Subject: Six-wheeled delivery robot for our campus fleet

Hello,

We deliver meals on university campuses and in business parks. Couriers lose most of their time between the gate and the door, so we want a small six-wheeled delivery robot for that last stretch. We will run the fleet and pay for every repair ourselves. We need 100 robots a year, at a build cost below €9,000 each.

Each robot carries 10 kg. Our meal bag is 270 x 200 mm and 260 mm high, and must go in upright. The robot should keep a walking pace of at least 5 km/h and work six hours on a charge. Our depots charge 36 V lithium packs, at 42 V and 4 A.

Gates, doors and storage limit it to 850 mm long, 650 mm wide and 800 mm high, aerial included. It must turn round in a 1.4 m corridor, climb ramps of 1 in 8 and cross thresholds and dropped kerbs of 40 mm. Two people have to lift it into a van, so it may weigh 45 kg empty at most.

It works outdoors in rain, from -10 to 40 °C, among pedestrians. It has to notice people and downward steps. A stop button must cut the drives and hold the robot still without relying on software.

On arrival the meal compartment opens by itself, within 5 seconds. Passers-by must not be able to open it, but our staff must get a meal out of a dead robot with a hand tool. Our mechanics should be able to change the battery, a wheel or a fuse without taking the body apart.

We understand you have the usual machine and sheet-metal shops, plastics forming, painting and electronics assembly, with outside suppliers for castings, mouldings, extrusions, rubber, gears, springs and plating.

Please send us a proposal.

Regards,
Fleet operations

## Design

**Requirements and load cases**

At the limits of the brief, the robot weighs 45 + 10 = 55 kg, or 540 N. I size one wheel for half of that, 270 N, with 216 N sideways at a grip of 0.8. A 1 in 8 ramp takes 67 N, plus about 16 N of rolling drag.

**Design decisions**

1. **Turn on four wheels, travel on six.** The front wheels sit on the frame. The middle and rear wheels share a powered rocker on each side, pivoted at the middle axle.
   - Six fixed wheels would scrub with 0.8 x 180 N x 0.522 m = 75 N m in a turn on the spot. With the rear pair raised this falls to 0.8 x 540 N x 0.1335 m = 58 N m, or 11 N m of wheel torque a side. The drives give 9 rated and 20 peak, so a turn briefly draws on the peak.
   - A free bogie would climb well but could not raise the rear pair. Steered wheels would add joints and cables.
   - The balance must stay ahead of the middle axle. The tub's centre lies 12.5 mm behind it, so the payload pulls back with 0.13 kg m. The battery, 197 mm ahead, gives 0.63.

2. **One motor moves both rockers.** A cross shaft gears the two together. This saves a motor, a drive board and their cost.
   - To lift the middle wheels at a kerb, the rear pair carries 540 x 267/522 = 276 N. On the 255 mm arm that is 70 N m.
   - A 120 W motor gives 0.38 N m. A 60:1 worm and gear stages of 2:1 and 3:1 make 360:1, so at 47 % efficiency the rockers get 64 N m. I rate the drive at 60, with an 85 N m peak for short lifts. A limiter slips at 90.
   - The cross pinions sit on a 13 mm hexagon, which leaves 4.1 mm of rim under the teeth. A keyway in a 15 mm bore would leave 1.5 at its corners.
   - Each pivot turns in two 6907 bearings 38 mm apart. The worst wheel load, on the rear wheel, puts about 2.7 kN on the inner one, with the gear's push included, against a static rating above 6 kN.

3. **Keep the motors off the arms.** Hub motors would put cables across moving joints and make every damaged wheel expensive. Each middle motor drives through its hollow pivot instead, and a 630 mm toothed belt takes the drive to the rear wheel.
   - The four drives total 18 N m rated, or 180 N at the tyres, against 83 N on the ramp.
   - Each wheel shaft runs in a double-row 3202 bearing, which takes the tilt of a skid turn. Oldham couplings keep that load out of the reducers.

4. **A flat-sided chassis under a sheet-metal cage.** Two 8 mm aluminium side plates carry the axles, and a bent pan closes them below. Two 2 mm body frames are bolted to the plates' outer faces and joined by bulkheads. A welded tube frame would need machining after welding to hold the gear centres. Here the seats are bored in flat plates.

5. **Form the shell, mould the wheels.** At 100 robots a year and €9,000, injection moulds for panels up to 710 mm long would not pay back. The panels are formed from sheet, 2 to 4 mm thick: ABS where painted, tinted PC where cameras look out, black ASA for the skirt. Rims, covers and spoke inserts run to 600 a year each and are small, so they are injection moulded.
   - Half a flank grows about 350 mm x 67 µm/m K x 40 K = 0.9 mm more than the frame. Each flank is therefore fixed near its middle and plugs into rubber grommets at its corners. The cleats of nose, visor, rear glass and tail float at least 1.4 mm each way; the lid's slide in slots.

6. **A meal bay between the axles.** The foam tub holds about 21 litres and measures 303 x 225 mm inside at its floor. It stands on a deck above the electronics, which puts the roof at about 600 mm.
   - The lid weighs about 1.1 kg, centred 250 mm from its hinge, and needs 2.7 N m. Its worm motor gives 4 and opens it 80° at 27°/s, in 3 s.
   - A seamless gutter runs under all four lid gaps and drains through four tubes. A seal on the tub's rim alone would leave water lying round it.

7. **Stop in hardware.** The stop button and a watchdog lie in series in one 12 V line. It feeds the main contactor, the gate drivers and the brake switches. Opening it cuts the drives and drops the spring brakes of the middle motors.

8. **A 36 V, 14 Ah pack.** Its 504 Wh allow 84 W over six hours. Computer, cameras and lamps take about 25 W, which leaves 59 W for driving, brakes, boards and losses.

9. **Look near, far and down.** Eight ultrasonic sensors, a depth camera and three cameras cover the surroundings. Two sensors in the nose watch the ground about 0.9 m ahead of the front wheels.

**Making**

- Vacuum formed: flanks, nose, tail, lid, visor, rear glass, skirt, gutter. Drape formed: windows.
- Laser-cut and bent in 5052: pan, bulkheads, deck, lid liner, camera bars. Body frames, belt covers and tray stay flat.
- Milled in 6061: side plates, rocker arms, motor plates.
- Laser-cut, then drilled or tumbled: hinge arms, case bridge, claw.
- Sawn: cleats, posts, drain tubes.
- Turned: wheel shafts, cross shaft and pivots in C45; hinge shaft in stainless 303; motor cups, pivot seats and bearing housings in 6061.
- Hobbed and hardened in 42CrMo4: six gears.
- Moulded: rims, covers, inserts, tyres, tub.
- Bought: motors, bearings, belts, couplings, battery, computer, sensors, aerials, seals, fasteners.

**Assembly and service**

1. Build the gear case, with both middle motors, the rocker motor and the cross shaft.
2. Add the side plates with pivots and front axles, then pan and skirt.
3. Build the front bulkhead, lid hinge and body frames as a cage, and bolt it on.
4. Fit the electronics tray, rear bulkhead, cameras, deck and gutter. The battery's lead runs along the left wall, the link between the boards along the right, and a sensor loom along each. No cable crosses a rocker joint.
5. Fit visor, rear glass, nose, tail and flanks, then tub and lid.
6. Raise the battery on its belly hatch. Screw on the rocker arms, then the wheels.

The hatch has eight screws. A wheel has a snap-on cover and one M6 screw. With the middle wheel off, four screws free each rocker arm from outside. Behind the tail, held by four security screws, lie the fuses and a thumb lever for the latch.

**Check against the brief**

- Payload and bag: met; 10 kg bend the deck with 100 N x 0.35 m / 8 = 4.4 N m, about 20 MPa against a yield near 190. The tub clears the bag by 25 mm or more in length and width, and is 298 mm deep.
- Speed: met; 160 rpm on 200 mm wheels is 6 km/h, against 5.
- Six hours: to be tested.
- Charging: met; the inlet takes 42 V and 5 A.
- Length, width, height: met; about 755, 561 and 700 mm, over stop button, wheel covers and aerial, against 850, 650 and 800.
- Turning: to be tested. The swept circle of 1.13 m fits the corridor, but balance with the rear raised must be tried with an uneven load.
- Ramp: met on drive torque; brake holding is to be tested.
- 40 mm step: to be tested. The belly clears it, with 50 mm under the lowest screw heads. The rockers do not lift the front wheels, so these climb by grip. With a quarter of the weight on each, they need 135 N x 0.08 m = 10.8 N m. Their motors peak at 8, and the wheels behind must push for the rest: 2.8 N m / 0.06 m = 47 N a side, of the 120 N that the middle motors peak at.
- Mass: estimated at 35 kg, to be weighed; the sum of the finished pieces may come out some kilograms higher.
- Rain and temperature: to be tested.
- People and downward steps: to be tested.
- Stop: cutting the drives is met in the circuit; stopping distance to be tested. Holding isn't shown: on the ramp each middle wheel needs 67 N x 0.1 m / 2 = 3.4 N m, and brakes rated for it must be specified before release.
- Opening: met; about 3.2 s with the latch, against 5.
- Passers-by: to be tested. A claw holds the lid and security screws hold the tail, but the lid must be tried against prying.
- Dead robot: the security key gives access, and the lid lifts against its motor's clutch with (8 + 2.7) N m / 0.44 m = 24 N. The thumb force that turns the dead servo back is still to be measured.
- Battery, wheel, fuse: met; none needs the body taken apart, but the robot must be raised to lower the battery.
- Cost: not costed; the parts must be priced against €9,000 before release. Formed panels, a single rocker motor and bought drives serve it.

Weak spots that stay open until the buyer agrees to them: there is no suspension. The brakes have no hand release, so a dead robot is lifted or put on a dolly. A damaged nose comes off only after the flanks, whose screws are reached from the tub's bay.

design.py (build123d, millimetres) builds the pieces and their assembly, and ends with product, the parts list, where each made piece names the folder of its shop programs. Its other words: bodies: what moves as one, the first standing still; joins: how the copies of a body hold; joints: a tree, each at 0 in the pose drawn; couples: gears, screws, belts and cables; rolls: how it runs on the floor; order: each copy with the way it comes from, and how far; show: about six seconds of the product at work; along: threaded on before the wire is fixed; carries: the load of its use; yearly: how many are made in a year; spec: the ratings, loads, sizes and flows of such a product; drives: what moves each axis; tools: tool points with their payload; harnesses: wires and cables with their ends, holds and runs, cut to length. Part 1 of 4:

FILE: design.py
import functools
import math

from build123d import *


# The nose points to -x, the left side is -y, and the middle axle stands at x = 0.
# ---- Skeleton
WHEEL_D = 200
AXLE_Z = WHEEL_D / 2
FRONT_X = -267
ROCKER_L = 255
ROCKER_SWING = 35
SIDES = (-1, 1)

# ---- Skin
PROFILE = [(-205, 153), (-262, 157), (-297, 174), (-322, 207), (-338, 246), (-342, 290), (-335, 360), (-323, 435), (-306, 496), (-282, 531),
           (-245, 551), (-172, 566), (-80, 577), (38, 584), (158, 587), (213, 585), (255, 574), (293, 551), (329, 514), (351, 478), (359, 443),
           (357, 375), (350, 305), (337, 262), (292, 217), (242, 187), (187, 168), (110, 157), (0, 153), (-100, 152)]
WINDOW_CORNERS = [(-276, 353, 27), (208, 483, 10), (160, 520, 55), (-251, 483, 28)]  # x, z, radius
WINDOW_BOWS = [(-40, 512), (-268, 422)]  # on its upper and its front edge
RIM_Y, RIM_R, RIM_PROUD, RIM_DRAFT = 156, 64, 3, 4
FLANK_Y, FLANK_X, FLANK_Z = 210, -10, 370
FLANK_PLAN_R, FLANK_SECTION_R, FLANK_EDGE_R = 3000, 1300, 10
FLANK_WALL = 4
CREASE_Z, CREASE_R, TUCK = 254, 50, 18
WINDOW_T, WINDOW_SEAT, WINDOW_LAP, WINDOW_GAP = 2, 2.2, 6, 1
SEAM = 0.5
BAND_Y, BAND_PROUD, BAND_CROWN = RIM_Y - SEAM, 1, 10
PANEL_WALL, PAINT = 3, 0.1
LID_FROM, LID_TO = -177, 208
LID_GAP, LID_HINGE_GAP = 1.5, 4.5
VISOR_Z, REAR_GLASS_Z = 365, 445  # lower edges of the black panels
DIMPLE_BALL, DIMPLE_DEPTH, DIMPLE_PITCH, DIMPLE_ROW = 20, 0.8, 24, 20
SONARS, SONAR_HOLE, SONAR_D = [(-151, 268), (177, 268)], 16, 13.5
END_SONARS, END_SONAR_Y = [(-342, 290), (348, 295)], 85
DROP_SPOT, DROP_Y, DROP_HOLE = (-337, 244), 112, 8.5
PATCH_SPOT, PATCH_Y, PATCH = (-222, 557), 50, (36, 50, 12)  # the aerial under the visor
LAMP_ENDS, LAMP_ANGLE, LAMP_W, LAMP_T, LAMP_HOLE, LAMP_LEAD = [(-332, 376), (-313, 474)], 18, 11, 1.5, 8, 0.15
MAST_FOOT, MAST_Y, MAST_LEAN, MAST_L, MAST_D, MAST_HOLE = (281, 560), 90, 20, 100, 5, 6.5
BEACON_D, BEACON_L = 8, 37
SKIRT_TOP, SKIRT_Z, SKIRT_Y, SKIRT_CORNER_R, SKIRT_EDGE_R = 232, 130, 155, 15, 6
SKIRT_FRONT, SKIRT_REAR, SKIRT_BOWS = -336, 309, (10, 14)
SKIRT_DRAFT, SKIRT_RAKE = 2.6, 7
RAMP_X, RAMP, RAMP_R = 135, 10, 500
TAIL_PORTS = {"Stop button": ((358, 402), 0, 22.5), "Main switch": ((355, 350), -56, 22.5), "Charge socket": ((355, 350), 56, 16.5)}  # spot, y, hole

# ---- Wheel: z runs outward from the tyre's middle
TRACK = 510  # the tyres run 4 clear of the rocker arms
TYRE_W, TYRE_CROWN, TYRE_SHOULDER_R, TREAD_DEPTH, TREADS = 48, 2.5, 4, 1.6, 10
TREAD_GROOVE = [(-20, 1), (-15, 1), (6, 14), (17, 26), (3, 26), (-3, 16)]
COVER_D, COVER_EDGE_Z, COVER_DISH, COVER_WALL, COVER_RING_R = 180, 25, 5.5, 2, 86
SPOKE_W, SPOKE_END_W, SPOKE_FLARE, SPOKE_BLEND_R, SPOKE_T, BOSS_R, BOSS_CORNER_R = 9, 22, 10, 50, 1.2, 19, 5.5
SPOKE_ANGLES = {"front": 5, "middle": 67.5, "rear": -7.5}
RIM_D, RIM_W, RIM_WALL, RIM_TAPER, WEB_Z, RIBS = 172, 45, 3, 0.3, 3, 9
HUB_D, HUB_Z, HUB_L, HUB_FLANGE_D, HUB_HOLE_R, HUB_HOLE_D = 26, -2, 14, 44, 17.5, 4
HOOK_R, HOOK_W, HOOK_T, BARB = 67.6, 6, 1.4, 0.7

# ---- Standards
FIT, PRESS, LEAD = 0.03, 0.02, 0.5  # a slip fit's clearance, taken off the shaft; an N7 seat's interference; the lead-in chamfer
JOURNAL, RUBBER_FIT = 0.01, 0.3  # oversize of a k5 journal, and of a rubber seat
PITCH = {3: 0.5, 4: 0.7, 5: 0.8, 6: 1}  # ISO 261
CLEAR = {3: 3.4, 4: 4.5, 5: 5.5, 6: 6.6}  # ISO 273
CLINCH = {3: (4.2, 6.3, 1.5), 4: (5.4, 7.9, 2), 6: (8.7, 11, 4)}  # press nuts: hole, body, height
KEYS = {12: (4, 4, 14, 2.5, 1.8), 14: (5, 5, 16, 3, 2.3), 15: (5, 5, 12, 3, 2.3), 20: (6, 6, 22, 3.5, 2.8), 34: (8, 7, 18, 4, 3.3)}  # DIN 6885: width, height, length, depth in shaft and in hub
CIRCLIPS = {8: (7.6, 0.8, 11), 12: (11.5, 1, 16.5), 14: (13.4, 1, 19), 15: (14.3, 1, 20), 20: (19, 1.2, 23.6), 34: (32.3, 1.5, 41), 35: (37, 1.5, 30.5)}  # DIN 471, and DIN 472 for 35: groove, thickness, free edge
E_CLIP = (9, 1.1, 18.5)  # DIN 6799: groove, thickness, outside
CLIP_PLAY = 0.1
WHEEL_BEARING, CROSS_BEARING, PIVOT_BEARING = (15, 35, 15.9), (15, 32, 9), (35, 55, 10)  # ISO 15: 3202, 6002 and 6907
WHEEL_SEAL, PIVOT_SEAL = (20, 28, 4), (40, 55, 7)  # DIN 3760
TAPPING_PILOT = 3.3  # for ST4.2
FLOAT_HOLE, WASHER = 7, (4.3, 12, 1.6)  # formed plastic floats 1.4 each way under a thick DIN 7349 washer
GROMMET_HOLE, GROMMET_BORE, GROMMET_LIP = 12, 5.5, 2
THREAD_L = 10

# ---- Wheel ends: z runs outward from the face that the housing is bolted to
MOUNT_Y = 227  # a raised rocker passes 3 clear of the flank
SHAFT_D, STUB_D = WHEEL_BEARING[0], 12
END_D, END_SPIGOT, END_SPIGOT_L, END_CIRCLE, END_FLANGE_T, ECCENTRIC = 66, 49, 3, 57, 5, 2
TENSION_SWING, TENSION_FLATS = 35, 41
BEARING_END = 18
BEARING_Z = BEARING_END - WHEEL_BEARING[2]
HUB_SEAT = TRACK / 2 + HUB_Z - MOUNT_Y
HOUSING_L = HUB_SEAT - 0.7
HOUSING = [(END_SPIGOT - FIT, 0.2 - END_SPIGOT_L, 0), (END_D, 0, END_FLANGE_T), (46, END_FLANGE_T, HOUSING_L)]  # steps: diameter, from, to
HOUSING_BORE = [(WHEEL_BEARING[1] - PRESS, HOUSING[0][1], BEARING_END), (WHEEL_SEAL[1], BEARING_END, HOUSING_L)]
MOTOR_SPIGOT, MOTOR_SPIGOT_L, MOTOR_CIRCLE, MOTOR_WALL, MOTOR_SHOULDER, MOTOR_SHAFT_L, MOTOR_KEY_Z = 32, 3, 40, 6.5, 5, 25, 16  # the reducers' face
FRONT_MOTOR = [(52, -118, 0)]
MIDDLE_MOTOR = [(62, -86, -66), (80, -66, -38), (62, -38, 0)]
MOTOR_Y = {"front": 168, "middle": 97}
COUPLING_D, COUPLING_L, JAW_L, TANG_W, DISC_T, DISC_PLAY, SET_SCREW_Z = 20, 23, 5, 6, 3, 0.2, 9  # an Oldham coupling's hubs and disc
DISC_Z = MOTOR_SHAFT_L + 0.5 + JAW_L + DISC_PLAY + DISC_T / 2  # from the reducer's face
COUPLING_HALF = DISC_T / 2 + DISC_PLAY + COUPLING_L
BELT_PITCH, PULLEY_TEETH, BELT_W, BELT_CORD, BELT_BACK, BELT_TOOTH = 5, 24, 15, 0.57, 1.2, 2.1  # HTD 5M, ISO 13050
PULLEY_R = BELT_PITCH * PULLEY_TEETH / 2 / math.pi
PULLEY_Z, PULLEY_RECESS, PULLEY_FLANGE_D, PULLEY_KEY_Z = -21.5, 3, 42, -9
HUB_KEY_Z = HUB_SEAT + 6.4

# ---- Chassis frame
PLATE_Y, PLATE_T, PLATE_POCKET = 134, 8, 5
PLATE_OUT = PLATE_Y + PLATE_T
FLOOR_Z, TOP_Z, NOSE_X, TAIL_X, CHIN, HEEL = 56.5, 162, -312, 262, 25, 47
KEEL = [(NOSE_X, FLOOR_Z + CHIN), (NOSE_X + CHIN, FLOOR_Z), (TAIL_X - HEEL, FLOOR_Z), (TAIL_X, FLOOR_Z + HEEL)]
PLATE_POCKETS = [(-220, -138, 73, 143), (-114, -46, 73, 143), (58, 220, 73, 143)]
SEAT_SPIGOT, SEAT_FLANGE_D, SEAT_FLANGE_T, SEAT_CIRCLE, SEAT_L = 62, 86, 6, 75, 48
SEAT = [(SEAT_SPIGOT - FIT, -PLATE_T, 0), (SEAT_FLANGE_D, 0, SEAT_FLANGE_T), (SEAT_SPIGOT, SEAT_FLANGE_T, SEAT_L)]
OUTER_BEARING_Z = 30
SEAT_BORE = [(PIVOT_BEARING[1] - PRESS, -PLATE_T, PIVOT_BEARING[2] - PLATE_T), (51, PIVOT_BEARING[2] - PLATE_T, OUTER_BEARING_Z), (PIVOT_BEARING[1] - PRESS, OUTER_BEARING_Z, SEAT_L)]
CUP_FACE, CUP_L = MOTOR_Y["front"] - PLATE_OUT, MOUNT_Y - PLATE_OUT
CUP = [*SEAT[:2], (END_D, SEAT_FLANGE_T, CUP_L)]
CUP_BORE = [(55, -PLATE_T, CUP_FACE), (MOTOR_SPIGOT, CUP_FACE, CUP_FACE + MOTOR_WALL), (END_SPIGOT, CUP_FACE + MOTOR_WALL, CUP_L)]
SHEET, THIN, BEND_R, WINDOW_R = 2, 1.5, 2, 12
GASKET_T, GASKET_SET = 0.5, 0.4  # free, and screwed down
PAN_Y, PAN_LIP, PAN_HEM, PAN_TONGUE, PAN_SCREWS = 145, 26, 16, 42, (-228, -150, -60, 70, 195)
SKIRT_SCREW_Y, SKIRT_NOTCH_W, SKIRT_NOTCH_Z = (30, 100), 68, 144
SPEAKER_Z, WEEP_HOLES, WEEP_D = 103, [(x, side * 122) for x in (-277, 205) for side in SIDES], 4
RESISTOR_AT, RESISTOR, RESISTOR_PITCH = (155, -30), (40, 125, 20), 145
TRAY_FROM, TRAY_SCREWS, TRAY_WINDOW, TRAY_GROMMET = -95, (-80, 80, 245), (-4, 42, -104, 104), (155, 78)
BATTERY_X, BATTERY, STRAP_W, STRAP_L, STRAP_SCREW_X, PAD_T, PAD_SQUEEZE = -197, (74, 220, 145), 50, 116, 50, 6, 2
HATCH, HATCH_OPENING, HATCH_Z = (-77, 77, -127, 127), (-60, 60, -115, 115), FLOOR_Z - SHEET - GASKET_SET
HATCH_SCREWS = [(x, y) for x in (-69, 69) for y in (-114, -38, 38, 114)]

# ---- Rockers and their drive
ARM_T, ARM_WAIST, ARM_BLEND_R, CASE_R, ISLAND_R = 22, 54, 30, 23, 13.5
PULLEY_ROOMS = (CASE_R, 24)
ARM_SCREWS = (45, 107, 169, 215)
ARM_POCKETS, ARM_POCKET_R = [(a + 5, b - 5, -10, 10) for a, b in zip(ARM_SCREWS, ARM_SCREWS[1:])], 6
PIVOT_DOWELS, DOWEL = (120, 240), (4, 28)
PIVOT_FLANGE_T, PIVOT_BORE_D, GEAR_SEAT_D = 8, 22, 34
MODULE, BACKLASH, GEAR_W, PINION_W = 1.5, 0.08, 15, 17
ROCKER_TEETH, PINION_TEETH, CROSS_TEETH, MOTOR_TEETH = 54, 18, 40, 20
CROSS_X = -MODULE * (ROCKER_TEETH + PINION_TEETH) / 2
WORM_X = CROSS_X - MODULE * (CROSS_TEETH + MOTOR_TEETH) / 2
GEAR_Y, GEAR_HUB_WALL, CROSS_HUB_L = 115, 6, 10
PINION_AF, PINION_PLAY, WORM_SHAFT_D = 13, 0.1, 14
PINION_Y = GEAR_Y - (PINION_W - GEAR_W) / 2
PIVOT_END = MOUNT_Y - ARM_T - PLATE_OUT  # the pivot's z runs outward from the side plate, as its seat's does
PIVOT = [(GEAR_SEAT_D - FIT, GEAR_Y - 4 - PLATE_OUT, 0.2 - PLATE_T), (PIVOT_BEARING[0] + JOURNAL, 0.2 - PLATE_T, OUTER_BEARING_Z + PIVOT_BEARING[2]),
         (PIVOT_SEAL[0], OUTER_BEARING_Z + PIVOT_BEARING[2], PIVOT_END - PIVOT_FLANGE_T), (END_D, PIVOT_END - PIVOT_FLANGE_T, PIVOT_END)]
PIVOT_BORE = [(PIVOT_BORE_D, PIVOT[0][1], PIVOT_END)]
PIVOT_KEY_Z = (GEAR_Y + PLATE_Y) / 2 - PLATE_OUT
STOP_R, STOP_D, STOP_L, STOP_SLOT_W, STOP_SLOT = 28.5, 8, 35, 9, 37
CASE_Y, CASE_T, CASE_SIZE = MOTOR_Y["middle"], 12, (-135, 55, -38, 38)
CASE_THROAT = 28
SPACERS, SPACER_SPIGOT, SPACER_SPIGOT_L = [(x, y) for x in (-126, 46) for y in (-22, 22)], 8, 2.5
SPACER_L = PLATE_Y - CASE_Y - CASE_T
SPACER = [(SPACER_SPIGOT - FIT, -SPACER_SPIGOT_L, 0), (12, 0, SPACER_L), (SPACER_SPIGOT - FIT, SPACER_L, SPACER_L + SPACER_SPIGOT_L)]
CROSS_D, CROSS_END, CROSS_FLOAT = 20, PLATE_Y - 0.6, 0.1
CROSS_STEPS = [(SHAFT_D + JOURNAL, CASE_Y - CROSS_FLOAT, PINION_Y), (SHAFT_D - 0.2, PINION_Y, PINION_Y + PINION_W), (STUB_D - FIT, PINION_Y + PINION_W, CROSS_END)]
CROSS_SHAFT = [*((d, -end, -start) for d, start, end in CROSS_STEPS[::-1]), (CROSS_D - FIT, -CROSS_STEPS[0][1], CROSS_STEPS[0][1]), *CROSS_STEPS]
BRIDGE_W, BRIDGE_T, BRIDGE_DOWEL_PITCH, BRIDGE_SCREW_PITCH, BRIDGE_DOWEL_L = 66, 3, 52, 28, 12
WORM_BOX, WORM_CENTRES, WORM_MOTOR_D, WORM_MOTOR_L = (-50, 32, -34, 34, -86, 0), 30, 54, 80
ENCODER_D, ENCODER_T, ENCODER_EARS = 38, 10, 25

# ---- Body frame
FRAME_Z, GUTTER_Z = 144.5, 529
FRAME_OUT = PLATE_OUT + SHEET
FRAME = [(-305, FRAME_Z), (170, FRAME_Z), (290, 168), (296, 232), (331, 268), (344, 310), (353, 440), (344, 478), (290, 545), (250, 569), (231, 574), (231, GUTTER_Z), (202, GUTTER_Z),
         (190, 538), (-158, 538), (-170, GUTTER_Z), (-199, GUTTER_Z), (-199, 554), (-243, 545), (-279, 525), (-300, 494), (-317, 435), (-336, 290), (-332, 248), (-312, 225)]
FRAME_WINDOWS = [(-305, -205, 320, 415), (-262, -205, 235, 302), (-155, -24, 235, 425), (4, 170, 235, 425), (-155, -95, 448, 505), (-25, 170, 448, 505),
                 (212, 325, 322, 455), (212, 295, 235, 280)]
CABLE_WINDOWS = dict(zip("ABCD", FRAME_WINDOWS[:2] + FRAME_WINDOWS[-2:]))
FRAME_SCREWS, FRAME_SCREW_Z = (-285, -50, 130), 153
POST_W, POSTS, POST_DROP, POST_MITRE, POST_HOLE_L = 20, [(-300, -1), (280, -1), (-268, 1), (238, 1)], 16, 6.8, 15  # posts: x, and low or high
STUD_COLLAR, STUD_BALL, STUD_THREAD, BOND = 2, 8, 12, 0.15
POST_Y = FRAME_OUT + GROMMET_LIP + STUD_COLLAR
POST_L = FLANK_Y - FLANK_WALL - POST_DROP - POST_Y - BOND
BOSSES, BOSS_MITRE, BOSS_L = [(FLANK_X, FLANK_Z + way * 40) for way in SIDES], 1.8, 61.3
CLEAT, LID_CLEAT, CLEAT_MITRE = (12, 20, 22, 16), (24, 20, 14, 9), 6.2  # width, depth, length, and from the screw to the panel
CLEATS = {"Nose": [(-340, 262), (-337, 340)], "Visor": [(-331, 390), (-270, 540)], "Rear glass": [(247, 577), (354, 466)], "Tail": [(359, 420), (346, 286)]}
DECK_Z, DECK_L, DECK_Y, DECK_LIP, DECK_SCREW_Y = 233, 350, 128, 16, 115
BAY_X, BAY_L = 3, 357  # the tub's bay between the bulkheads
BULKHEAD_Y, BULKHEAD_TOP, BULKHEAD_SHOULDER, BULKHEAD_SCREWS, FLANGE_W, FLANGE_HOLE = 130.5, 540, 455, (260, 435), 23, 14
HAND_HOLES, HAND_HOLE_Z = {"front": [(-120, -75), (75, 120)], "rear": [(-120, -55), (-25, 120)]}, (260, 440)  # to the plugs
CAMERA_BARS, BAR_H, BAR_FLANGE_W, BAR_HOLES = [(-1, -275, 440), (1, 290, 490)], 30, 38, (14, 30)
SIDE_CAMERA, CAMERA_PITCH = (-60, 460), 22
COMPUTER_Z, COMPUTER, COMPUTER_HOLES = 345, (130, 110, 50), (110, 90)

# ---- Tub, lid and latch
TUB_L, TUB_W, TUB_TOP, TUB_WALL, TUB_CORNER_R, TUB_DRAFT, TUB_PLAY = 338, 260, 545, 12, 32, 1, 3
TUB_X, TUB_H = BAY_X + (BAY_L - TUB_L) / 2, TUB_TOP - DECK_Z - THIN
TUB_SCREWS, TUB_HOLE, TUB_RELIEF, TUB_WASHER = [(side * 60, 528) for side in SIDES], 10, 2, (4.3, 25, 1.2)
GUTTER_LINE, GUTTER_CORNER_R = (-182.5, 215, -159.5, 159.5), 20  # the channel's middle
GUTTER_W, GUTTER_H, GUTTER_WALL, GUTTER_DRAFT, GUTTER_CLEATS = 21, 12, 1.5, 4, (-40, 120)
GUTTER_GAPS = [(-167, -66, -141, -129), (-167, -66, 129, 141), (170, 200, -19, 19)]  # for the hinge arms and the striker
DRAIN_X, DRAIN_Y, DRAIN_D, DRAIN_WALL, DRAIN_L, DRAIN_HOLE, DRAIN_CLIP_Z = (-168, 200), 162.5, 10, 1, 315, 10.1, 245
LINER_Z, LINER_Y, LINER_FROM, LINER_TO, LINER_LIPS = 554, 145, -161, 205, (10, 24)
LID_CLEATS, LID_CLEAT_FLOAT = [(-110, 574), (30, 584), (170, 587)], 3
HINGE_X, HINGE_Z, LID_SWING, LID_STOP, LID_STOP_R, LID_STOP_D = -232, 530, 80, 82, 58, 10
HINGE_AF, HINGE_PIN, HINGE_HEX_Y, HINGE_END, HINGE_LEAD, BUSH_D, BUSH_L, BUSH_FLANGE_T = 10, 8, 139.7, 150, 1.2, 12, 4, 2
HINGE_CLIP_Y = FRAME_OUT + BUSH_FLANGE_T + SEAM
NECK_Y, NECK_T, NECK_R, NECK_W, NECK_ANGLE, NECK_TOE_H, NECK_SCREWS = 135.5, 8, 74, 12, -105, 16, (-140, -80)
LID_DRIVE_HOLES, LID_DRIVE_DROP = (24, 18), 18
LATCH_X, LATCH_Z, LATCH_SWING, LATCH_SET, SERVO_HOLES = 197, 493, 60, 3, [(-23, 466), (-23, 496)]
CLAW_T, CLAW_PLAY, CLAW_LEAD, CLAW_LEVER = 4, 0.5, 4, 38
STRIKER_D, STRIKER_Z, STRIKER_W, STRIKER_R, STRIKER_H = 4, 514, 28, 7, 48

# ---- Boards on the tray: middle, size, holes
BOARD_T, STANDOFF_L, BOARD_HOLE = 1.6, 8, 3.2
BOARDS = {"Control board": ([(-48, 0)], (84, 240), [(x, y) for x in (-37, 37) for y in (-115, 0, 115)]),
          "Drive board": ([(98, 52 * k) for k in range(-2, 3)], (104, 48), [(x, y) for x in (-47.5, 47.5) for y in (-19.5, 19.5)]),
          "Power board": ([(208, 0)], (100, 250), [(x, y) for x in (-45, 45) for y in (-120, 26, 120)])}


# ---- Sketches and features that several pieces use
def polar(r, angle):
    return r * math.cos(math.radians(angle)), r * math.sin(math.radians(angle))


def slope(angle):
    return math.tan(math.radians(angle))


def circle_of(d, angles=(45, 135, 225, 315), at=(0, 0)):
    return [(at[0] + polar(d / 2, a)[0], at[1] + polar(d / 2, a)[1]) for a in angles]


def grid(size, at=(0, 0)):
    return [(at[0] + i * size[0] / 2, at[1] + j * size[1] / 2) for i in SIDES for j in SIDES]


def end_holes(at=(0, 0)):
    return circle_of(END_CIRCLE, (0, 90, 180, 270), at)


def block(x0, x1, y0, y1, z0, z1):
    return Solid.make_box(x1 - x0, y1 - y0, z1 - z0, Plane((x0, y0, z0)))


def stepped(steps, bore=False, lead=LEAD):
    """The (r, z) line of a row of diameters, with a lead-in on every edge that stands out."""
    inward, points = 1 if bore else -1, []
    for k, (d, start, end) in enumerate(steps):
        for z, other, way in ((start, k - 1, 1), (end, k + 1, -1)):
            drop = (steps[other][0] - d) / 2 * inward if 0 <= other < len(steps) else lead
            points += [(d / 2 + inward * (lead if drop > 1.2 * lead else drop), z), (d / 2, z + way * lead)][::way] if drop > 0 else [(d / 2, z)]
    return [p for p, q in zip(points, [None] + points) if q is None or math.dist(p, q) > 1e-6]


def outline(points, plane=Plane.XZ, radius=0):
    turning = sum(a[0] * b[1] - a[1] * b[0] for a, b in zip(points, [*points[1:], points[0]]))
    with BuildSketch(plane) as sketch:
        Polygon(*(points if turning > 0 else points[::-1]), align=None)
        if radius:
            fillet(sketch.vertices(), radius)
    return sketch.sketch


def turned(outside, bore=(), lead=LEAD):
    """The half section of a round piece."""
    inside = stepped(bore, True, lead) if bore else [(0, outside[0][1]), (0, outside[-1][2])]
    return outline(stepped(outside, lead=lead) + inside[::-1])


def windows(spans, radius, plane=Plane.XY):
    with BuildSketch(plane) as sketch:
        for x0, x1, y0, y1 in spans:
            with Locations(((x0 + x1) / 2, (y0 + y1) / 2)):
                RectangleRounded(x1 - x0, y1 - y0, radius)
    return sketch.sketch


def hexagon(flats, plane=Plane.XY):
    with BuildSketch(plane) as sketch:
        RegularPolygon(flats / 2, 6, major_radius=False)
    return sketch.sketch


def arc_slots(radius, middles, swing, width):
    with BuildSketch() as slots:
        for middle in middles:
            SlotArc(Edge.make_circle(radius, start_angle=-swing, end_angle=swing).rotate(Axis.Z, middle), width)
    return slots.sketch


def folded(plane, points, thickness):
    """The section of a bent sheet: points run along one face, and the metal lies to their right."""
    line = [Vector(p) for p in points]
    ways = [(b - a).normalized() for a, b in zip(line, line[1:])]
    turns = list(zip([ways[0], *ways], [*ways, ways[-1]]))
    back = [p + Vector((a + b).Y, -(a + b).X) * (thickness / (1 + a.dot(b))) for p, (a, b) in zip(line, turns)]
    with BuildSketch(plane) as sketch:
        Polygon(*back, *line[::-1], align=None)
        for near, far, (a, b) in list(zip(line, back, turns))[1:-1]:
            inner, outer = (near, far) if a.cross(b).Z > 0 else (far, near)
            fillet(sketch.vertices().sort_by_distance(inner)[0], BEND_R)
            fillet(sketch.vertices().sort_by_distance(outer)[0], BEND_R + thickness)
    return sketch.sketch


def holes(points, d, depth, plane=Plane.XY):
    """Sinks holes into the piece that is being built, down from a plane."""
    add([Solid.make_cylinder(d / 2, depth, Plane(plane.from_local_coords((*p, -depth)), plane.x_dir, plane.z_dir)) for p in points], mode=Mode.SUBTRACT)


def pilot(plane, d=TAPPING_PILOT, depth=POST_HOLE_L):
    """A blind drilled hole, down from a plane."""
    section = outline([(0, 0), (d / 2, 0), (d / 2, -depth), (0, -depth - 0.3 * d)])
    revolve(section.moved(plane.location), Axis(plane.origin, plane.z_dir), mode=Mode.SUBTRACT)


def port(plane, d):
    """A hole square through a wall, at one of its tangent planes."""
    return Solid.make_cylinder(d / 2, 9, plane.offset(-6))


def ports(planes, d):
    add([port(plane, d) for plane in planes], mode=Mode.SUBTRACT)


def groove_at(d, face, way):
    """A circlip's groove beside the face that the clip holds: diameter, from, to."""
    return (CIRCLIPS[d][0], *sorted((face, face + way * (CIRCLIPS[d][1] + CLIP_PLAY))))


def grooves(steps, bore=False):
    for d, start, end in steps:
        far = d / 2 + (-2 if bore else 2)
        revolve(outline([(d / 2, start), (far, start), (far, end), (d / 2, end)]), Axis.Z, mode=Mode.SUBTRACT)


def key_outline(d, z, tight=0):
    width, _, length, depth, _ = KEYS[d]
    with BuildSketch(Plane.YZ.offset(d / 2 - depth)) as sketch:
        with Locations((0, z)):
            SlotOverall(length, width - tight, rotation=90)
    return sketch.sketch


def keyseats(seats):
    for d, z in seats:
        extrude(key_outline(d, z, PRESS), KEYS[d][1], mode=Mode.SUBTRACT)  # P9


def keyway(d, start, end):
    # without the small corner radii of DIN 6885
    add(block(0, d / 2 + KEYS[d][4], -KEYS[d][0] / 2, KEYS[d][0] / 2, start, end), mode=Mode.SUBTRACT)


def gear_outline(teeth):
    """Involute teeth of 20 degrees, one of them on +x."""
    pitch = MODULE * teeth / 2
    base, root, tip = polar(pitch, 20)[0], pitch - 1.25 * MODULE, pitch + MODULE
    involute = lambda r: math.tan(math.acos(base / r)) - math.acos(base / r)
    half = lambda r: math.degrees((math.pi * MODULE / 2 - BACKLASH) / 2 / pitch + involute(pitch) - involute(max(r, base)))
    radii = [max(base, root) + (tip - max(base, root)) * share for share in (0, 0.15, 0.4, 0.7, 1)]
    edges = []
    for k in range(teeth):
        at, step = 360 * k / teeth, 360 / teeth
        for side in SIDES:
            edges.append(Edge.make_spline([Vector(polar(r, at + side * half(r))) for r in radii]))
            if root < base:
                edges.append(Edge.make_line(polar(root, at + side * half(root)), polar(base, at + side * half(root))))
        edges.append(Edge.make_three_point_arc(polar(tip, at - half(tip)), polar(tip, at), polar(tip, at + half(tip))))
        edges.append(Edge.make_three_point_arc(polar(root, at + half(root)), polar(root, at + step / 2), polar(root, at + step - half(root))))
    return Face(Wire(edges))


# ---- The skin's surfaces
@functools.cache
def profile():
    return Edge.make_spline([Vector(x, 0, z) for x, z in PROFILE], periodic=True)


@functools.cache
def on_profile(t):
    """A point of the side profile, and the way out from it."""
    way = profile().tangent_at(t)
    return profile().position_at(t), Vector(-way.Z, 0, way.X)


@functools.cache
def stations(count=60):
    return [on_profile(k / count) for k in range(count)]


def ring(y, proud):
    """The side profile at y, grown by proud."""
    points = [at + out * proud + Vector(0, y, 0) for at, out in stations()]
    return Wire([Edge.make_spline(points, periodic=True, parameters=list(range(len(points) + 1)))])


def rim_section(angle, depth):
    """Where the flank's rim has rolled in by angle: how far out to the side, and how far proud of the profile."""
    (proud, y), (proud0, y0) = polar(RIM_R - depth, angle), polar(RIM_R, RIM_DRAFT)
    return RIM_Y + y - y0, RIM_PROUD + proud - proud0


@functools.cache
def rim_body(depth):
    return Solid.make_loft([ring(-y, proud) for y, proud in (rim_section(a, depth) for a in (1, 19, 37, 55, 73))])


@functools.cache
def crown_body(depth):
    """The left flank's crowned face with its crease and tuck, depth under the paint."""
    centre = Vector(FLANK_SECTION_R - FLANK_Y, FLANK_Z)
    down = math.degrees(math.asin((FLANK_Z - CREASE_Z) / FLANK_SECTION_R)) - 0.5
    top, middle, low = (centre + Vector(polar(FLANK_SECTION_R - depth, 180 + a)) for a in (-11, 0, down))
    with BuildPart() as crown:
        with BuildSketch(Plane.YZ.offset(FLANK_X)) as section:
            with BuildLine():
                face = ThreePointArc(top, middle, low)
                crease = JernArc(low, face % 1, CREASE_R - depth, TUCK - down)
                tuck = Line(crease @ 1, crease @ 1 + (crease % 1) * 125)
                Polyline(tuck @ 1, (-100, (tuck @ 1).Y), (-100, top.Y), top)
            make_face()
        axis = Axis((FLANK_X, FLANK_PLAN_R - FLANK_Y, 0), (0, 0, 1))
        revolve(crown.pending_faces[0].rotate(axis, -8), axis, 16)
    return crown.solid()


@functools.cache
def flank_body(depth):
    """All that lies depth or more under the left flank's outside."""
    with BuildPart() as body:
        add(rim_body(depth))
        add(crown_body(depth), mode=Mode.INTERSECT)
        rim = body.faces().filter_by(GeomType.BSPLINE)[0]
        crown = [e for f in body.faces() if f.geom_type not in (GeomType.BSPLINE, GeomType.PLANE) for e in f.edges()]
        fillet([e for e in rim.edges() if e in crown], FLANK_EDGE_R - depth)
    return body.solid()


def band_proud(y, depth=0):
    return BAND_PROUD + BAND_CROWN * (1 - (y / BAND_Y) ** 2) - depth


@functools.cache
def band_body(depth):
    """The crowned band between the flanks: nose, roof and tail."""
    return Solid.make_loft([ring(y, band_proud(y, depth)) for y in (-180 - depth, 0, 180 + depth)])


@functools.cache
def window_outline(inset):
    low, tip, high, brow = (corner[:2] for corner in WINDOW_CORNERS)
    with BuildSketch() as outline:
        with BuildLine():
            Polyline(low, tip, high)
            ThreePointArc(high, WINDOW_BOWS[0], brow)
            ThreePointArc(brow, WINDOW_BOWS[1], low)
        make_face()
        for x, z, radius in WINDOW_CORNERS:
            fillet(outline.vertices().sort_by_distance((x, z))[0], radius)
        if inset:
            offset(amount=-inset)
    return outline.face()


def window_prism(inset):
    return Solid.extrude(Plane.XZ.offset(FLANK_Y - 24) * window_outline(inset), (0, -30, 0))


@functools.cache
def flank_shell():
    """The left flank as it leaves the forming tool: outside, inside and the rim between them."""
    outside, inside = (flank_body(depth).split(Plane.XZ.offset(RIM_Y)).faces().sort_by(Axis.Y) for depth in (0, FLANK_WALL))
    rim = Face(outside[-1].outer_wire(), [inside[-1].outer_wire()])
    return Solid(Shell([*outside[:-1], *inside[:-1], rim])).fix()


@functools.cache
def along_profile(x, z):
    """How far round the profile its nearest point to (x, z) lies."""
    t = min(range(len(stations())), key=lambda k: (stations()[k][0] - Vector(x, 0, z)).length) / len(stations())
    for _ in range(3):
        t = (t + (Vector(x, 0, z) - profile().position_at(t)).dot(profile().tangent_at(t)) / profile().length) % 1
    return t


def band_plane(t, y, depth=0):
    """The tangent plane of the band: z points out of it, x along the profile."""
    at, out = on_profile(t)
    return Plane(at + out * band_proud(y, depth) + Vector(0, y, 0), (out.Z, 0, -out.X), out + Vector(0, 2 * BAND_CROWN * y / BAND_Y**2, 0))


def on_band(spot, y):
    return band_plane(along_profile(*spot), y)


def on_flank(side, x, z, depth=0):
    """The tangent plane of a flank's crowned face."""
    across = math.sqrt((FLANK_SECTION_R - depth) ** 2 - (z - FLANK_Z) ** 2)
    radius = FLANK_PLAN_R - FLANK_SECTION_R + across
    reach = math.sqrt(radius**2 - (x - FLANK_X) ** 2)
    out = Vector((x - FLANK_X) * across / radius, side * reach * across / radius, z - FLANK_Z)
    return Plane((x, side * (reach - FLANK_PLAN_R + FLANK_Y), z), out.cross(Vector(0, 0, side)), out)


def on_lamp(side, share):
    """The tangent plane of a flank's rim, a share of the way up its lamp."""
    low, high = (along_profile(*end) for end in LAMP_ENDS)
    (at, out), (y, proud), (ahead, aside) = on_profile(low + (high - low) * share), rim_section(LAMP_ANGLE, 0), polar(1, LAMP_ANGLE)
    return Plane(at + out * proud + Vector(0, side * y, 0), (out.Z, 0, -out.X), out * ahead + Vector(0, side * aside, 0))


def dimple_centres():
    """Centres of the ball that sinks the lid's staggered dimples, row after row across the lid."""
    first, last = along_profile(LID_FROM, 566), along_profile(LID_TO, 585)
    step = DIMPLE_PITCH / 2 / profile().length
    return [band_plane((first + last) / 2 + i * step, j * DIMPLE_ROW).from_local_coords((0, 0, DIMPLE_BALL / 2 - DIMPLE_DEPTH))
            for i in range(-14, 15) for j in range(-7, 8)[::SIDES[i % 2]] if (i + j) % 2]


def ramp_z(x):
    return SKIRT_Z + (x - RAMP_X) * slope(RAMP)


def skirt_plan(z, depth):
    down = SKIRT_TOP - z
    front, rear, y = SKIRT_FRONT + depth + down * slope(SKIRT_RAKE), SKIRT_REAR - depth - down * slope(SKIRT_DRAFT), SKIRT_Y - depth - down * slope(SKIRT_DRAFT)
    with BuildSketch(Plane.XY.offset(z)) as plan:
        with BuildLine():
            ThreePointArc((front, y), (front - SKIRT_BOWS[0], 0), (front, -y))
            Line((front, -y), (rear, -y))
            ThreePointArc((rear, -y), (rear + SKIRT_BOWS[1], 0), (rear, y))
            Line((rear, y), (front, y))
        make_face()
        fillet(plan.vertices(), SKIRT_CORNER_R - depth)
    return plan.sketch


def skirt_body(depth, top):
    """All that lies depth or more inside the skirt, up to top."""
    knee = (RAMP_X - depth * slope(RAMP / 2), SKIRT_Z + depth)
    with BuildPart() as body:
        loft([skirt_plan(SKIRT_Z - 5, depth), skirt_plan(top, depth)], ruled=True)
        with BuildSketch(Plane.XZ) as floor:
            Polygon((-400, knee[1]), knee, Vector(knee) + Vector(polar(250, RAMP)), (400, 300), (-400, 300), align=None)
            fillet(floor.vertices().sort_by_distance(knee)[0], RAMP_R - depth)
        extrude(amount=200, both=True, mode=Mode.INTERSECT)
        underside = [e for f in body.faces() if f.normal_at().Z < -0.9 for e in f.edges()]
        fillet([e for e in underside if underside.count(e) == 1], SKIRT_EDGE_R - depth)
    return body.solid()


# ---- Shell
@functools.cache
def make_left_flank():
    with BuildPart() as flank:
        add(flank_shell(), clean=False)
        rebate = window_prism(0).cut(crown_body(WINDOW_SEAT)).fuse(window_prism(WINDOW_LAP))
        add([rebate, port(on_lamp(-1, LAMP_LEAD), LAMP_HOLE), *(port(on_flank(-1, *spot), SONAR_HOLE) for spot in SONARS)], mode=Mode.SUBTRACT, clean=False)
    return flank.part


def make_right_flank():
    return mirror(make_left_flank(), Plane.XZ)


def make_left_window():
    with BuildPart() as window:
        add(window_prism(WINDOW_GAP))
        add(crown_body(0), mode=Mode.INTERSECT)
        add(crown_body(WINDOW_T), mode=Mode.SUBTRACT)
    return window.part


def make_right_window():
    return mirror(make_left_window(), Plane.XZ)


def band_panel(x0, x1, z0, z1, y=BAND_Y):
    add(block(x0, x1, -y, y, z0, z1))
    add(band_body(0), mode=Mode.INTERSECT)
    add(band_body(PANEL_WALL), mode=Mode.SUBTRACT)


def end_sonars(end):
    return [on_band(END_SONARS[end], side * END_SONAR_Y) for side in SIDES]


def drop_seats():
    """The nose's lower corners look down and outward, at the ground 0.9 m ahead of the front wheels."""
    return [on_band(DROP_SPOT, side * DROP_Y) for side in SIDES]


def tail_screws():
    return [Plane(cleat_plane(spot, side).location * cleat_top(CLEAT).location).offset(PANEL_WALL + BOND) for spot in CLEATS["Tail"] for side in SIDES]


def make_nose():
    with BuildPart() as nose:
        band_panel(-400, 0, SKIRT_TOP + SEAM, VISOR_Z - SEAM)
        ports(end_sonars(0), SONAR_HOLE)
        ports(drop_seats(), DROP_HOLE)
    return nose.part


def make_visor():
    with BuildPart() as visor:
        band_panel(-400, LID_FROM - LID_HINGE_GAP, VISOR_Z, 700)
    return visor.part


def make_lid():
    with BuildPart() as lid:
        band_panel(LID_FROM, LID_TO, 500, 700, RIM_Y - LID_GAP)
        add([Solid.make_sphere(DIMPLE_BALL / 2, Plane(centre, (0, 0, 1), (1, 0, 0))) for centre in dimple_centres()], mode=Mode.SUBTRACT)
    return lid.part


def make_rear_glass():
    with BuildPart() as glass:
        band_panel(LID_TO + LID_GAP, 400, REAR_GLASS_Z, 700)
        ports([on_band(MAST_FOOT, MAST_Y)], MAST_HOLE)
    return glass.part


def make_tail():
    """The service panel: four screws free it from outside, and behind it lie the fuses and the claw's thumb lever"""
    with BuildPart() as tail:
        band_panel(0, 400, SKIRT_TOP + SEAM, REAR_GLASS_Z - SEAM)
        ports(end_sonars(1), SONAR_HOLE)
        ports(tail_screws(), FLOAT_HOLE)
        for spot, y, d in TAIL_PORTS.values():
            ports([on_band(spot, y)], d)
    return tail.part


def skirt_seats():
    """Where the skirt's floor is screwed down on the pan's two lips."""
    front, rear = NOSE_X + PAN_LIP / 2, TAIL_X + SHEET + PAN_LIP / 2
    return [*(Plane((front, side * SKIRT_SCREW_Y[0], SKIRT_Z)) for side in SIDES),
            *(Plane((rear, side * SKIRT_SCREW_Y[1], ramp_z(rear)), (0, 1, 0), (-slope(RAMP), 0, 1)) for side in SIDES)]


def skirt_opening():
    """The chassis stands through it; a tongue is left for the front screws."""
    front, rear, y, tongue = NOSE_X - 2, TAIL_X + 2, PLATE_OUT + 1, PAN_TONGUE
    return outline([(front, -y), (rear, -y), (rear, y), (front, y), (front, tongue), (NOSE_X + PAN_LIP, tongue), (NOSE_X + PAN_LIP, -tongue), (front, -tongue)], Plane.XY, 4.5)


def make_skirt():
    with BuildPart() as skirt:
        add(skirt_body(0, SKIRT_TOP))
        add(skirt_body(PANEL_WALL, SKIRT_TOP + 5), mode=Mode.SUBTRACT)
        extrude(skirt_opening(), SKIRT_TOP, mode=Mode.SUBTRACT)
        add([block(x - SKIRT_NOTCH_W / 2, x + SKIRT_NOTCH_W / 2, side * PLATE_OUT - 20, side * PLATE_OUT + 20, 0, SKIRT_NOTCH_Z) for x in (FRONT_X, 0) for side in SIDES], mode=Mode.SUBTRACT)
        ports([seat.offset(PANEL_WALL) for seat in skirt_seats()], CLEAR[4])
    return skirt.part


def mitred_post(length, mitre):
    with BuildPart() as post:
        Box(POST_W, POST_W, length + 5, align=(Align.CENTER, Align.CENTER, Align.MIN))
        split(bisect_by=Plane((0, 0, length), z_dir=(slope(mitre), 0, 1)), keep=Keep.BOTTOM)
        pilot(Plane.YX)
    return post.part


def make_flank_post():
    """Its ball stud plugs into a rubber grommet, which lets the flank grow."""
    return mitred_post(POST_L, POST_MITRE)


def make_flank_boss():
    """Two of them fix the middle of a flank, with screws that are driven from the tub's bay."""
    return mitred_post(BOSS_L, BOSS_MITRE)


def cleat_top(size):
    return Plane((0, 0, size[3]), (1, 0, 0), (0, slope(CLEAT_MITRE), 1))


def cleat_blank(size):
    """Its screw lies along y at z = 0, and its mitred end meets a panel."""
    width, depth, length, top = size
    rise = depth / 2 * slope(CLEAT_MITRE)
    extrude(outline([(-depth / 2, top - length), (depth / 2, top - length), (depth / 2, top - rise), (-depth / 2, top + rise)], Plane.YZ), width / 2, both=True)


def bonded_cleat(size):
    with BuildPart() as cleat:
        cleat_blank(size)
        pilot(Plane.ZX.offset(size[1] / 2))
    return cleat.part


def make_panel_cleat():
    return bonded_cleat(CLEAT)


def make_lid_cleat():
    return bonded_cleat(LID_CLEAT)


TAIL_CLEAT_TAPS = [Plane.ZX.offset(CLEAT[1] / 2), cleat_top(CLEAT)]


def make_tail_cleat():
    with BuildPart() as cleat:
        cleat_blank(CLEAT)
        for face in TAIL_CLEAT_TAPS:
            holes([(0, 0)], 4, THREAD_L, face)
    return cleat.part


# ---- Wheel
def tyre_section(depth, wall):
    """A half section under the crowned tread; wall leads from the bore to one shoulder."""
    with BuildSketch(Plane.XZ) as section:
        with BuildLine():
            Polyline(*[(r, -z) for r, z in wall[::-1]], *wall)
            ThreePointArc(wall[-1], (WHEEL_D / 2 - depth, 0), (wall[-1][0], -wall[-1][1]))
        make_face()
        if not depth:
            fillet(section.vertices().group_by(Axis.X)[-1], TYRE_SHOULDER_R)
    return section.sketch


def make_tyre():
    bore, ledge, shoulder, half = RIM_D / 2 - RIM_TAPER, COVER_D / 2 + SEAM, WHEEL_D / 2 - TYRE_CROWN, TYRE_W / 2
    with BuildPart() as groove:
        extrude(outline(TREAD_GROOVE, Plane.YZ.offset(bore)), 20)
        revolve(tyre_section(TREAD_DEPTH, [(bore - 5, half + 3), (shoulder - 2 * TREAD_DEPTH - 1, half + 3)]).rotate(Axis.Z, -45), Axis.Z, 90, mode=Mode.SUBTRACT)
    with BuildPart() as tyre:
        revolve(tyre_section(0, [(bore, RIM_W / 2 - 0.2), (ledge, RIM_W / 2 - 0.2), (ledge + 0.5, half), (shoulder, half)]), Axis.Z)
        with PolarLocations(0, TREADS):
            add([groove.solid(), groove.solid().mirror(Plane.XY).rotate(Axis.Z, 180 / TREADS)], mode=Mode.SUBTRACT)
    return tyre.part


HUB = [(HUB_D, HUB_Z, WEB_Z), (HUB_FLANGE_D, WEB_Z, WEB_Z + RIM_WALL), (HUB_D, WEB_Z + RIM_WALL, HUB_Z + HUB_L)]
HUB_BORE = [(SHAFT_D, HUB_Z, HUB_Z + HUB_L)]
HUB_HOLES = circle_of(2 * HUB_HOLE_R, range(30, 360, 60))


def hub_blank():
    with BuildPart() as blank:
        revolve(turned(HUB), Axis.Z)
        fillet([e for e in blank.edges().filter_by(GeomType.CIRCLE) if abs(e.radius - HUB_D / 2) < 0.01 and abs(e.arc_center.Z - WEB_Z - RIM_WALL / 2) < RIM_WALL], 0.4)
        holes(HUB_HOLES, HUB_HOLE_D, RIM_WALL, Plane.XY.offset(WEB_Z + RIM_WALL))
    return blank.part


def make_hub():
    """The rim is moulded round its flange and through the flange's holes."""
    with BuildPart() as hub:
        add(hub_blank())
        revolve(outline([(0, HUB_Z), *stepped(HUB_BORE, True), (0, HUB_Z + HUB_L)]), Axis.Z, mode=Mode.SUBTRACT)
        keyway(*HUB_BORE[0])
    return hub.part


def make_rim():
    outer, inner, web, boss, half = RIM_D / 2, RIM_D / 2 - RIM_WALL, WEB_Z + RIM_WALL, HUB_FLANGE_D / 2 + 2, RIM_W / 2
    with BuildPart() as rib:
        extrude(outline([(boss - 1, WEB_Z), (boss - 1, WEB_Z - 2), (inner + 1, -14), (inner + 1, WEB_Z)]), 2, both=True)
        extrude(outline([(-1.1, WEB_Z), (-0.8, -15), (0.8, -15), (1.1, WEB_Z)], Plane.YZ), outer, mode=Mode.INTERSECT)
    with BuildSketch(Plane.XZ) as section:
        add(outline([(HUB_D / 2 - 1, WEB_Z - 2.5), (boss - 0.5, WEB_Z - 2.5), (boss + 1, WEB_Z), (inner, WEB_Z), (inner + RIM_TAPER, -half), (outer - RIM_TAPER, -half),
                     (outer, web), (outer - RIM_TAPER, half), (inner + RIM_TAPER, half), (inner, web), (boss + 1, web), (boss - 0.5, web + 2.5), (HUB_D / 2 - 1, web + 2.5)], Plane.XY))
        fillet([v for v in section.vertices() if boss - 1 < v.X < inner + 0.01], RIM_WALL / 3)
    with BuildPart() as rim:
        revolve(section.sketch, Axis.Z)
        with PolarLocations(0, RIBS, 180 / RIBS):
            add(rib.part)
        add(hub_blank(), mode=Mode.SUBTRACT)
        with PolarLocations(0, 3):
            add(block(HOOK_R - 4, HOOK_R + 0.1, -HOOK_W / 2 - 0.15, HOOK_W / 2 + 0.15, WEB_Z, web), mode=Mode.SUBTRACT)
    return rim.part


def dish_z(r, depth=0):
    return COVER_EDGE_Z - COVER_DISH * (1 - (2 * r / COVER_D) ** 2) - depth


def under_dish(depth, r, rest):
    """A half section that follows the cover's dish out to r, and comes back to the axis through rest."""
    with BuildSketch(Plane.XZ.rotated((0, 0, 60))) as section:
        with BuildLine():
            Bezier((0, dish_z(0, depth)), (r / 2, dish_z(0, depth)), (r, dish_z(r, depth)))
            Polyline((r, dish_z(r, depth)), *rest, (0, rest[-1][1]), (0, dish_z(0, depth)))
        make_face()
    return section.sketch


SPOKE_Z = COVER_EDGE_Z - COVER_DISH - 1


def boss_outline(play=0):
    with BuildSketch(Plane.XY.offset(SPOKE_Z)) as boss:
        RegularPolygon(BOSS_R + 2 * play, 3)
        fillet(boss.vertices(), BOSS_CORNER_R + play)
    return boss.sketch


def hook_wedge(points):
    """A section across a snap hook, as wide as the hook and drafted like it."""
    with BuildPart() as wedge:
        extrude(outline(points), HOOK_W, both=True)
        extrude(outline([(-HOOK_W / 2 + 0.2, -5), (HOOK_W / 2 - 0.2, -5), (HOOK_W / 2 + 0.3, 30), (-HOOK_W / 2 - 0.3, 30)], Plane.YZ), COVER_D, mode=Mode.INTERSECT)
    return wedge.part


def hook_window():
    """The way of the mould's blade that forms a barb; the spoke insert hides it."""
    return hook_wedge([(HOOK_R, WEB_Z), (HOOK_R + 3, WEB_Z), (HOOK_R + 4.2, 28), (HOOK_R - 0.25, 28)])


COVER_PILOT_R, COVER_PILOT_Z = RIM_D / 2 - RIM_WALL + 0.1, RIM_W / 2 - 4


def cover_room():
    return under_dish(COVER_WALL, COVER_PILOT_R - 1.5, [(COVER_PILOT_R - 0.6, 0)])


def make_wheel_cover():
    edge, top = COVER_D / 2, dish_z(HOOK_R, 1)
    with BuildPart() as cover:
        extrude(boss_outline(), COVER_DISH)
        revolve(under_dish(-SPOKE_T, edge, [(edge, 0)]), Axis.Z, mode=Mode.INTERSECT)
        revolve(under_dish(0, edge - 1, [(edge - 0.1, COVER_EDGE_Z - 0.7), (edge, RIM_W / 2), (COVER_PILOT_R, RIM_W / 2), (COVER_PILOT_R - 0.3, COVER_PILOT_Z), (COVER_PILOT_R - 2, COVER_PILOT_Z), (COVER_PILOT_R - 2, 1)]), Axis.Z)
        revolve(cover_room(), Axis.Z, mode=Mode.SUBTRACT)
        extrude(boss_outline(-1.5).moved(Pos(0, 0, -0.1)), COVER_WALL, dir=(0, 0, -1), mode=Mode.SUBTRACT)
        ring_z = dish_z(COVER_RING_R)
        revolve(outline([(COVER_RING_R - 1, ring_z + 0.5), (COVER_RING_R, ring_z - 0.5), (COVER_RING_R + 1, ring_z + 0.5)], Plane.XZ.rotated((0, 0, 60))), Axis.Z, mode=Mode.SUBTRACT)
        hook = hook_wedge([(HOOK_R - HOOK_T, WEB_Z - 4), (HOOK_R - 0.3, WEB_Z - 4), (HOOK_R + BARB, WEB_Z - 0.6), (HOOK_R + BARB, top), (HOOK_R - HOOK_T - 0.5, top)])
        window = hook_window()
        with PolarLocations(0, 3):
            add(hook)
            add(window, mode=Mode.SUBTRACT)
    return cover.part


def spoke_outline():
    end = COVER_RING_R - 0.5
    with BuildSketch(Plane.XY.offset(SPOKE_Z)) as spokes:
        with PolarLocations(0, 3):
            half = [(0, SPOKE_W / 2), (end - SPOKE_FLARE, SPOKE_W / 2), (end - 2, SPOKE_END_W / 2), (end + 1, SPOKE_END_W / 2)]
            Polygon(*[(x, -y) for x, y in half], *half[::-1], align=None)
        fillet(spokes.vertices().sort_by_distance((0, 0, 0))[3:9], SPOKE_FLARE)
        fillet(spokes.vertices().sort_by_distance((0, 0, 0))[:3], SPOKE_BLEND_R)
        Circle(end, mode=Mode.INTERSECT)
        add(boss_outline(0.15).moved(Pos(0, 0, -SPOKE_Z)), mode=Mode.SUBTRACT)
    return spokes.sketch


def make_spoke_insert():
    with BuildPart() as insert:
        extrude(spoke_outline(), 2 * COVER_DISH)
        revolve(under_dish(-SPOKE_T, COVER_D / 2, [(COVER_D / 2, 0)]), Axis.Z, mode=Mode.INTERSECT)
        revolve(under_dish(0, COVER_D / 2, [(COVER_D / 2, 0)]), Axis.Z, mode=Mode.SUBTRACT)
    return insert.part


# ---- Wheel ends
HOUSING_GROOVE = [groove_at(WHEEL_BEARING[1], BEARING_Z, -1)]


def make_bearing_housing():
    with BuildPart() as housing:
        revolve(turned(HOUSING, HOUSING_BORE), Axis.Z)
        grooves(HOUSING_GROOVE, bore=True)
        holes(end_holes(), CLEAR[4], END_FLANGE_T, Plane.XY.offset(END_FLANGE_T))
    return housing.part


def tension_slots():
    return arc_slots(END_CIRCLE / 2, range(0, 360, 90), TENSION_SWING, CLEAR[4]).moved(Pos(0, ECCENTRIC))

def make_tension_housing():
    """Its spigot is eccentric to its bore. A spanner turns it: a quarter turn slackens the belt by 2 for fitting, and the slots give 1.15 either way."""
    with BuildPart() as housing:
        revolve(turned(HOUSING).moved(Pos(0, ECCENTRIC)), Axis((0, ECCENTRIC, 0), (0, 0, 1)))
        revolve(outline([(0, HOUSING[0][1]), *stepped(HOUSING_BORE, True), (0, HOUSING_L)]), Axis.Z, mode=Mode.SUBTRACT)
        grooves(HOUSING_GROOVE, bore=True)
        extrude(tension_slots(), END_FLANGE_T, dir=(0, 0, 1), mode=Mode.SUBTRACT)
        with PolarLocations(0, 2):
            add(block(TENSION_FLATS / 2, END_D, -END_D, END_D, BEARING_END, HOUSING_L), mode=Mode.SUBTRACT)
    return housing.part


def shaft_sizes(axle):
    """Steps, circlip groove and keyseats of a wheel shaft."""
    steps = [(SHAFT_D + JOURNAL, BEARING_Z, BEARING_END), (WHEEL_SEAL[0], BEARING_END, HUB_SEAT), (SHAFT_D - FIT, HUB_SEAT, HUB_SEAT + HUB_L - 0.3)]
    seats = [(SHAFT_D, HUB_KEY_Z)] + [(SHAFT_D, PULLEY_KEY_Z)] * (axle != "front")
    groove = [groove_at(SHAFT_D, BEARING_Z if axle == "front" else PULLEY_Z + PULLEY_RECESS, -1)]
    if axle == "rear":
        return [(SHAFT_D - FIT, PULLEY_Z + 0.3, BEARING_Z), *steps], groove, seats
    shoulder = MOTOR_Y[axle] - MOUNT_Y + DISC_Z + COUPLING_HALF
    tip = shoulder - COUPLING_L + JAW_L + 0.5
    return [(STUB_D - FIT, tip, shoulder), (SHAFT_D - FIT, shoulder, BEARING_Z), *steps], groove, [*seats, (STUB_D, (tip + shoulder) / 2)]


def wheel_shaft(axle):
    steps, groove, seats = shaft_sizes(axle)
    with BuildPart() as shaft:
        revolve(turned(steps), Axis.Z)
        grooves(groove)
        keyseats(seats)
        holes([(0, 0)], 6, THREAD_L + 2, Plane.XY.offset(steps[-1][2]))
    return shaft.part


def make_front_shaft():
    return wheel_shaft("front")


def make_middle_shaft():
    return wheel_shaft("middle")


def make_rear_shaft():
    return wheel_shaft("rear")


def make_motor_cup():
    with BuildPart() as cup:
        revolve(turned(CUP, CUP_BORE), Axis.Z)
        holes(circle_of(SEAT_CIRCLE), CLEAR[5], SEAT_FLANGE_T, Plane.XY.offset(SEAT_FLANGE_T))
        holes(circle_of(MOTOR_CIRCLE), CLEAR[5], MOTOR_WALL, Plane.XY.offset(CUP_FACE + MOTOR_WALL))
        holes(end_holes(), 4, THREAD_L, Plane.XY.offset(CUP_L))
    return cup.part


# ---- Rocker: z = 0 is the arm's outer face
ARM_SEATS = [(0, 0), (ROCKER_L, ECCENTRIC)]
COVER_SCREWS = [(x, 0) for x in ARM_SCREWS] + circle_of(END_CIRCLE, (-45, 45), ARM_SEATS[1])


def arm_outline():
    with BuildSketch() as arm:
        with Locations(*ARM_SEATS):
            Circle(END_D / 2)
        Rectangle(ROCKER_L, ARM_WAIST, align=(Align.MIN, Align.CENTER))
        fillet([v for v in arm.vertices() if abs(abs(v.Y) - ARM_WAIST / 2) < 0.01], ARM_BLEND_R)
    return arm.sketch


def belt_way():
    """The room for both pulleys and both strands, round an island."""
    with BuildSketch() as island:
        Rectangle(ROCKER_L, 2 * ISLAND_R, align=(Align.MIN, Align.CENTER))
        for seat, radius in zip(ARM_SEATS, PULLEY_ROOMS):
            with Locations(seat):
                Circle(radius, mode=Mode.SUBTRACT)
        fillet(island.vertices(), 1.5)
    with BuildSketch() as way:
        SlotCenterPoint((ROCKER_L / 2, 0), (ROCKER_L, 0), 2 * CASE_R)
        with Locations(ARM_SEATS[1]):
            Circle(PULLEY_ROOMS[1])
        add(island.sketch, mode=Mode.SUBTRACT)
    return way.sketch


def make_rocker_arm():
    with BuildPart() as arm:
        extrude(arm_outline(), -ARM_T)
        for room in (belt_way(), windows(ARM_POCKETS, ARM_POCKET_R)):
            extrude(room.moved(Pos(0, 0, -ARM_T)), ARM_T - END_SPIGOT_L, mode=Mode.SUBTRACT)
        holes(ARM_SEATS, END_SPIGOT, END_SPIGOT_L + 0.2)
        holes(end_holes(), CLEAR[4], ARM_T)
        holes(end_holes(ARM_SEATS[1]), 4, THREAD_L)
        holes(circle_of(END_CIRCLE, PIVOT_DOWELS), DOWEL[0] - PRESS, ARM_T)
        holes(COVER_SCREWS, 3, THREAD_L - 2, Plane.XY.offset(THREAD_L - 2 - ARM_T))
    return arm.part


def belt_lid(thickness, play):
    with BuildPart() as lid:
        extrude(arm_outline(), thickness)
        holes([(0, 0)], END_D + play, thickness, Plane.XY.offset(thickness))
        split(bisect_by=Plane.YZ.offset(CASE_R))
        holes(COVER_SCREWS, CLEAR[3], thickness, Plane.XY.offset(thickness))
    return lid.part


def make_belt_cover():
    return belt_lid(THIN, 2 * SEAM)


def make_belt_gasket():
    return belt_lid(GASKET_T, 0.1)


PIVOT_GROOVE = [groove_at(GEAR_SEAT_D, GEAR_Y - PLATE_OUT, -1)]


def make_pivot():
    with BuildPart() as pivot:
        revolve(turned(PIVOT, PIVOT_BORE), Axis.Z)
        grooves(PIVOT_GROOVE)
        keyseats([(GEAR_SEAT_D, PIVOT_KEY_Z)])
        holes(end_holes(), 4, PIVOT_FLANGE_T, Plane.XY.offset(PIVOT_END))
        holes(circle_of(END_CIRCLE, PIVOT_DOWELS), DOWEL[0] + FIT, PIVOT_FLANGE_T, Plane.XY.offset(PIVOT_END))
    return pivot.part


def make_pivot_seat():
    with BuildPart() as seat:
        revolve(turned(SEAT, SEAT_BORE), Axis.Z)
        holes(circle_of(SEAT_CIRCLE), CLEAR[5], SEAT_FLANGE_T, Plane.XY.offset(SEAT_FLANGE_T))
    return seat.part


# ---- Rocker drive
def gear_blank(teeth, width, bore, hub=0):
    """Steps of a gear's outside and of its bore."""
    return [(MODULE * (teeth + 2), 0, width)] + [(bore + 2 * GEAR_HUB_WALL, width, width + hub)] * bool(hub), [(bore, 0, width + hub)]


def spur_gear(teeth, width, bore, hub=0, keyed=True):
    outside, inside = gear_blank(teeth, width, bore, hub)
    tip = outside[0][0] / 2
    with BuildPart() as gear:
        extrude(gear_outline(teeth), width, dir=(0, 0, 1))
        revolve(outline([(tip - LEAD - 1, -1), (tip + 2, -1), (tip + 2, width + 1), (tip - LEAD - 1, width + 1), (tip + 1, width - LEAD - 1), (tip + 1, LEAD + 1)]), Axis.Z, mode=Mode.SUBTRACT)
        if hub:
            revolve(turned([(outside[1][0], width - 1, width + hub)]), Axis.Z)
        revolve(outline([(0, 0), *stepped(inside, True), (0, width + hub)]), Axis.Z, mode=Mode.SUBTRACT)
        if keyed:
            keyway(*inside[0])
        else:
            extrude(hexagon(bore), width, mode=Mode.SUBTRACT)
    return gear.part


GEARS = {"rocker": (ROCKER_TEETH, GEAR_W, GEAR_SEAT_D, PLATE_Y - GEAR_Y - GEAR_W), "pinion": (PINION_TEETH, PINION_W, PINION_AF),
         "cross": (CROSS_TEETH, GEAR_W, CROSS_D, CROSS_HUB_L), "motor": (MOTOR_TEETH, PINION_W, WORM_SHAFT_D)}


def stop_slots():
    return arc_slots(STOP_R, (90, 270), STOP_SLOT, STOP_SLOT_W)


def make_rocker_gear():
    """Two steel pins stand in its slots and end the swing at 38 degrees."""
    with BuildPart() as gear:
        add(spur_gear(*GEARS["rocker"]))
        extrude(stop_slots(), GEAR_W, dir=(0, 0, 1), mode=Mode.SUBTRACT)
    return gear.part


def make_cross_pinion():
    """It sits on a hexagon, as a keyway for 30 N m would leave too thin a rim."""
    return spur_gear(*GEARS["pinion"], keyed=False)


def make_cross_gear():
    return spur_gear(*GEARS["cross"])


def make_motor_pinion():
    return spur_gear(*GEARS["motor"])
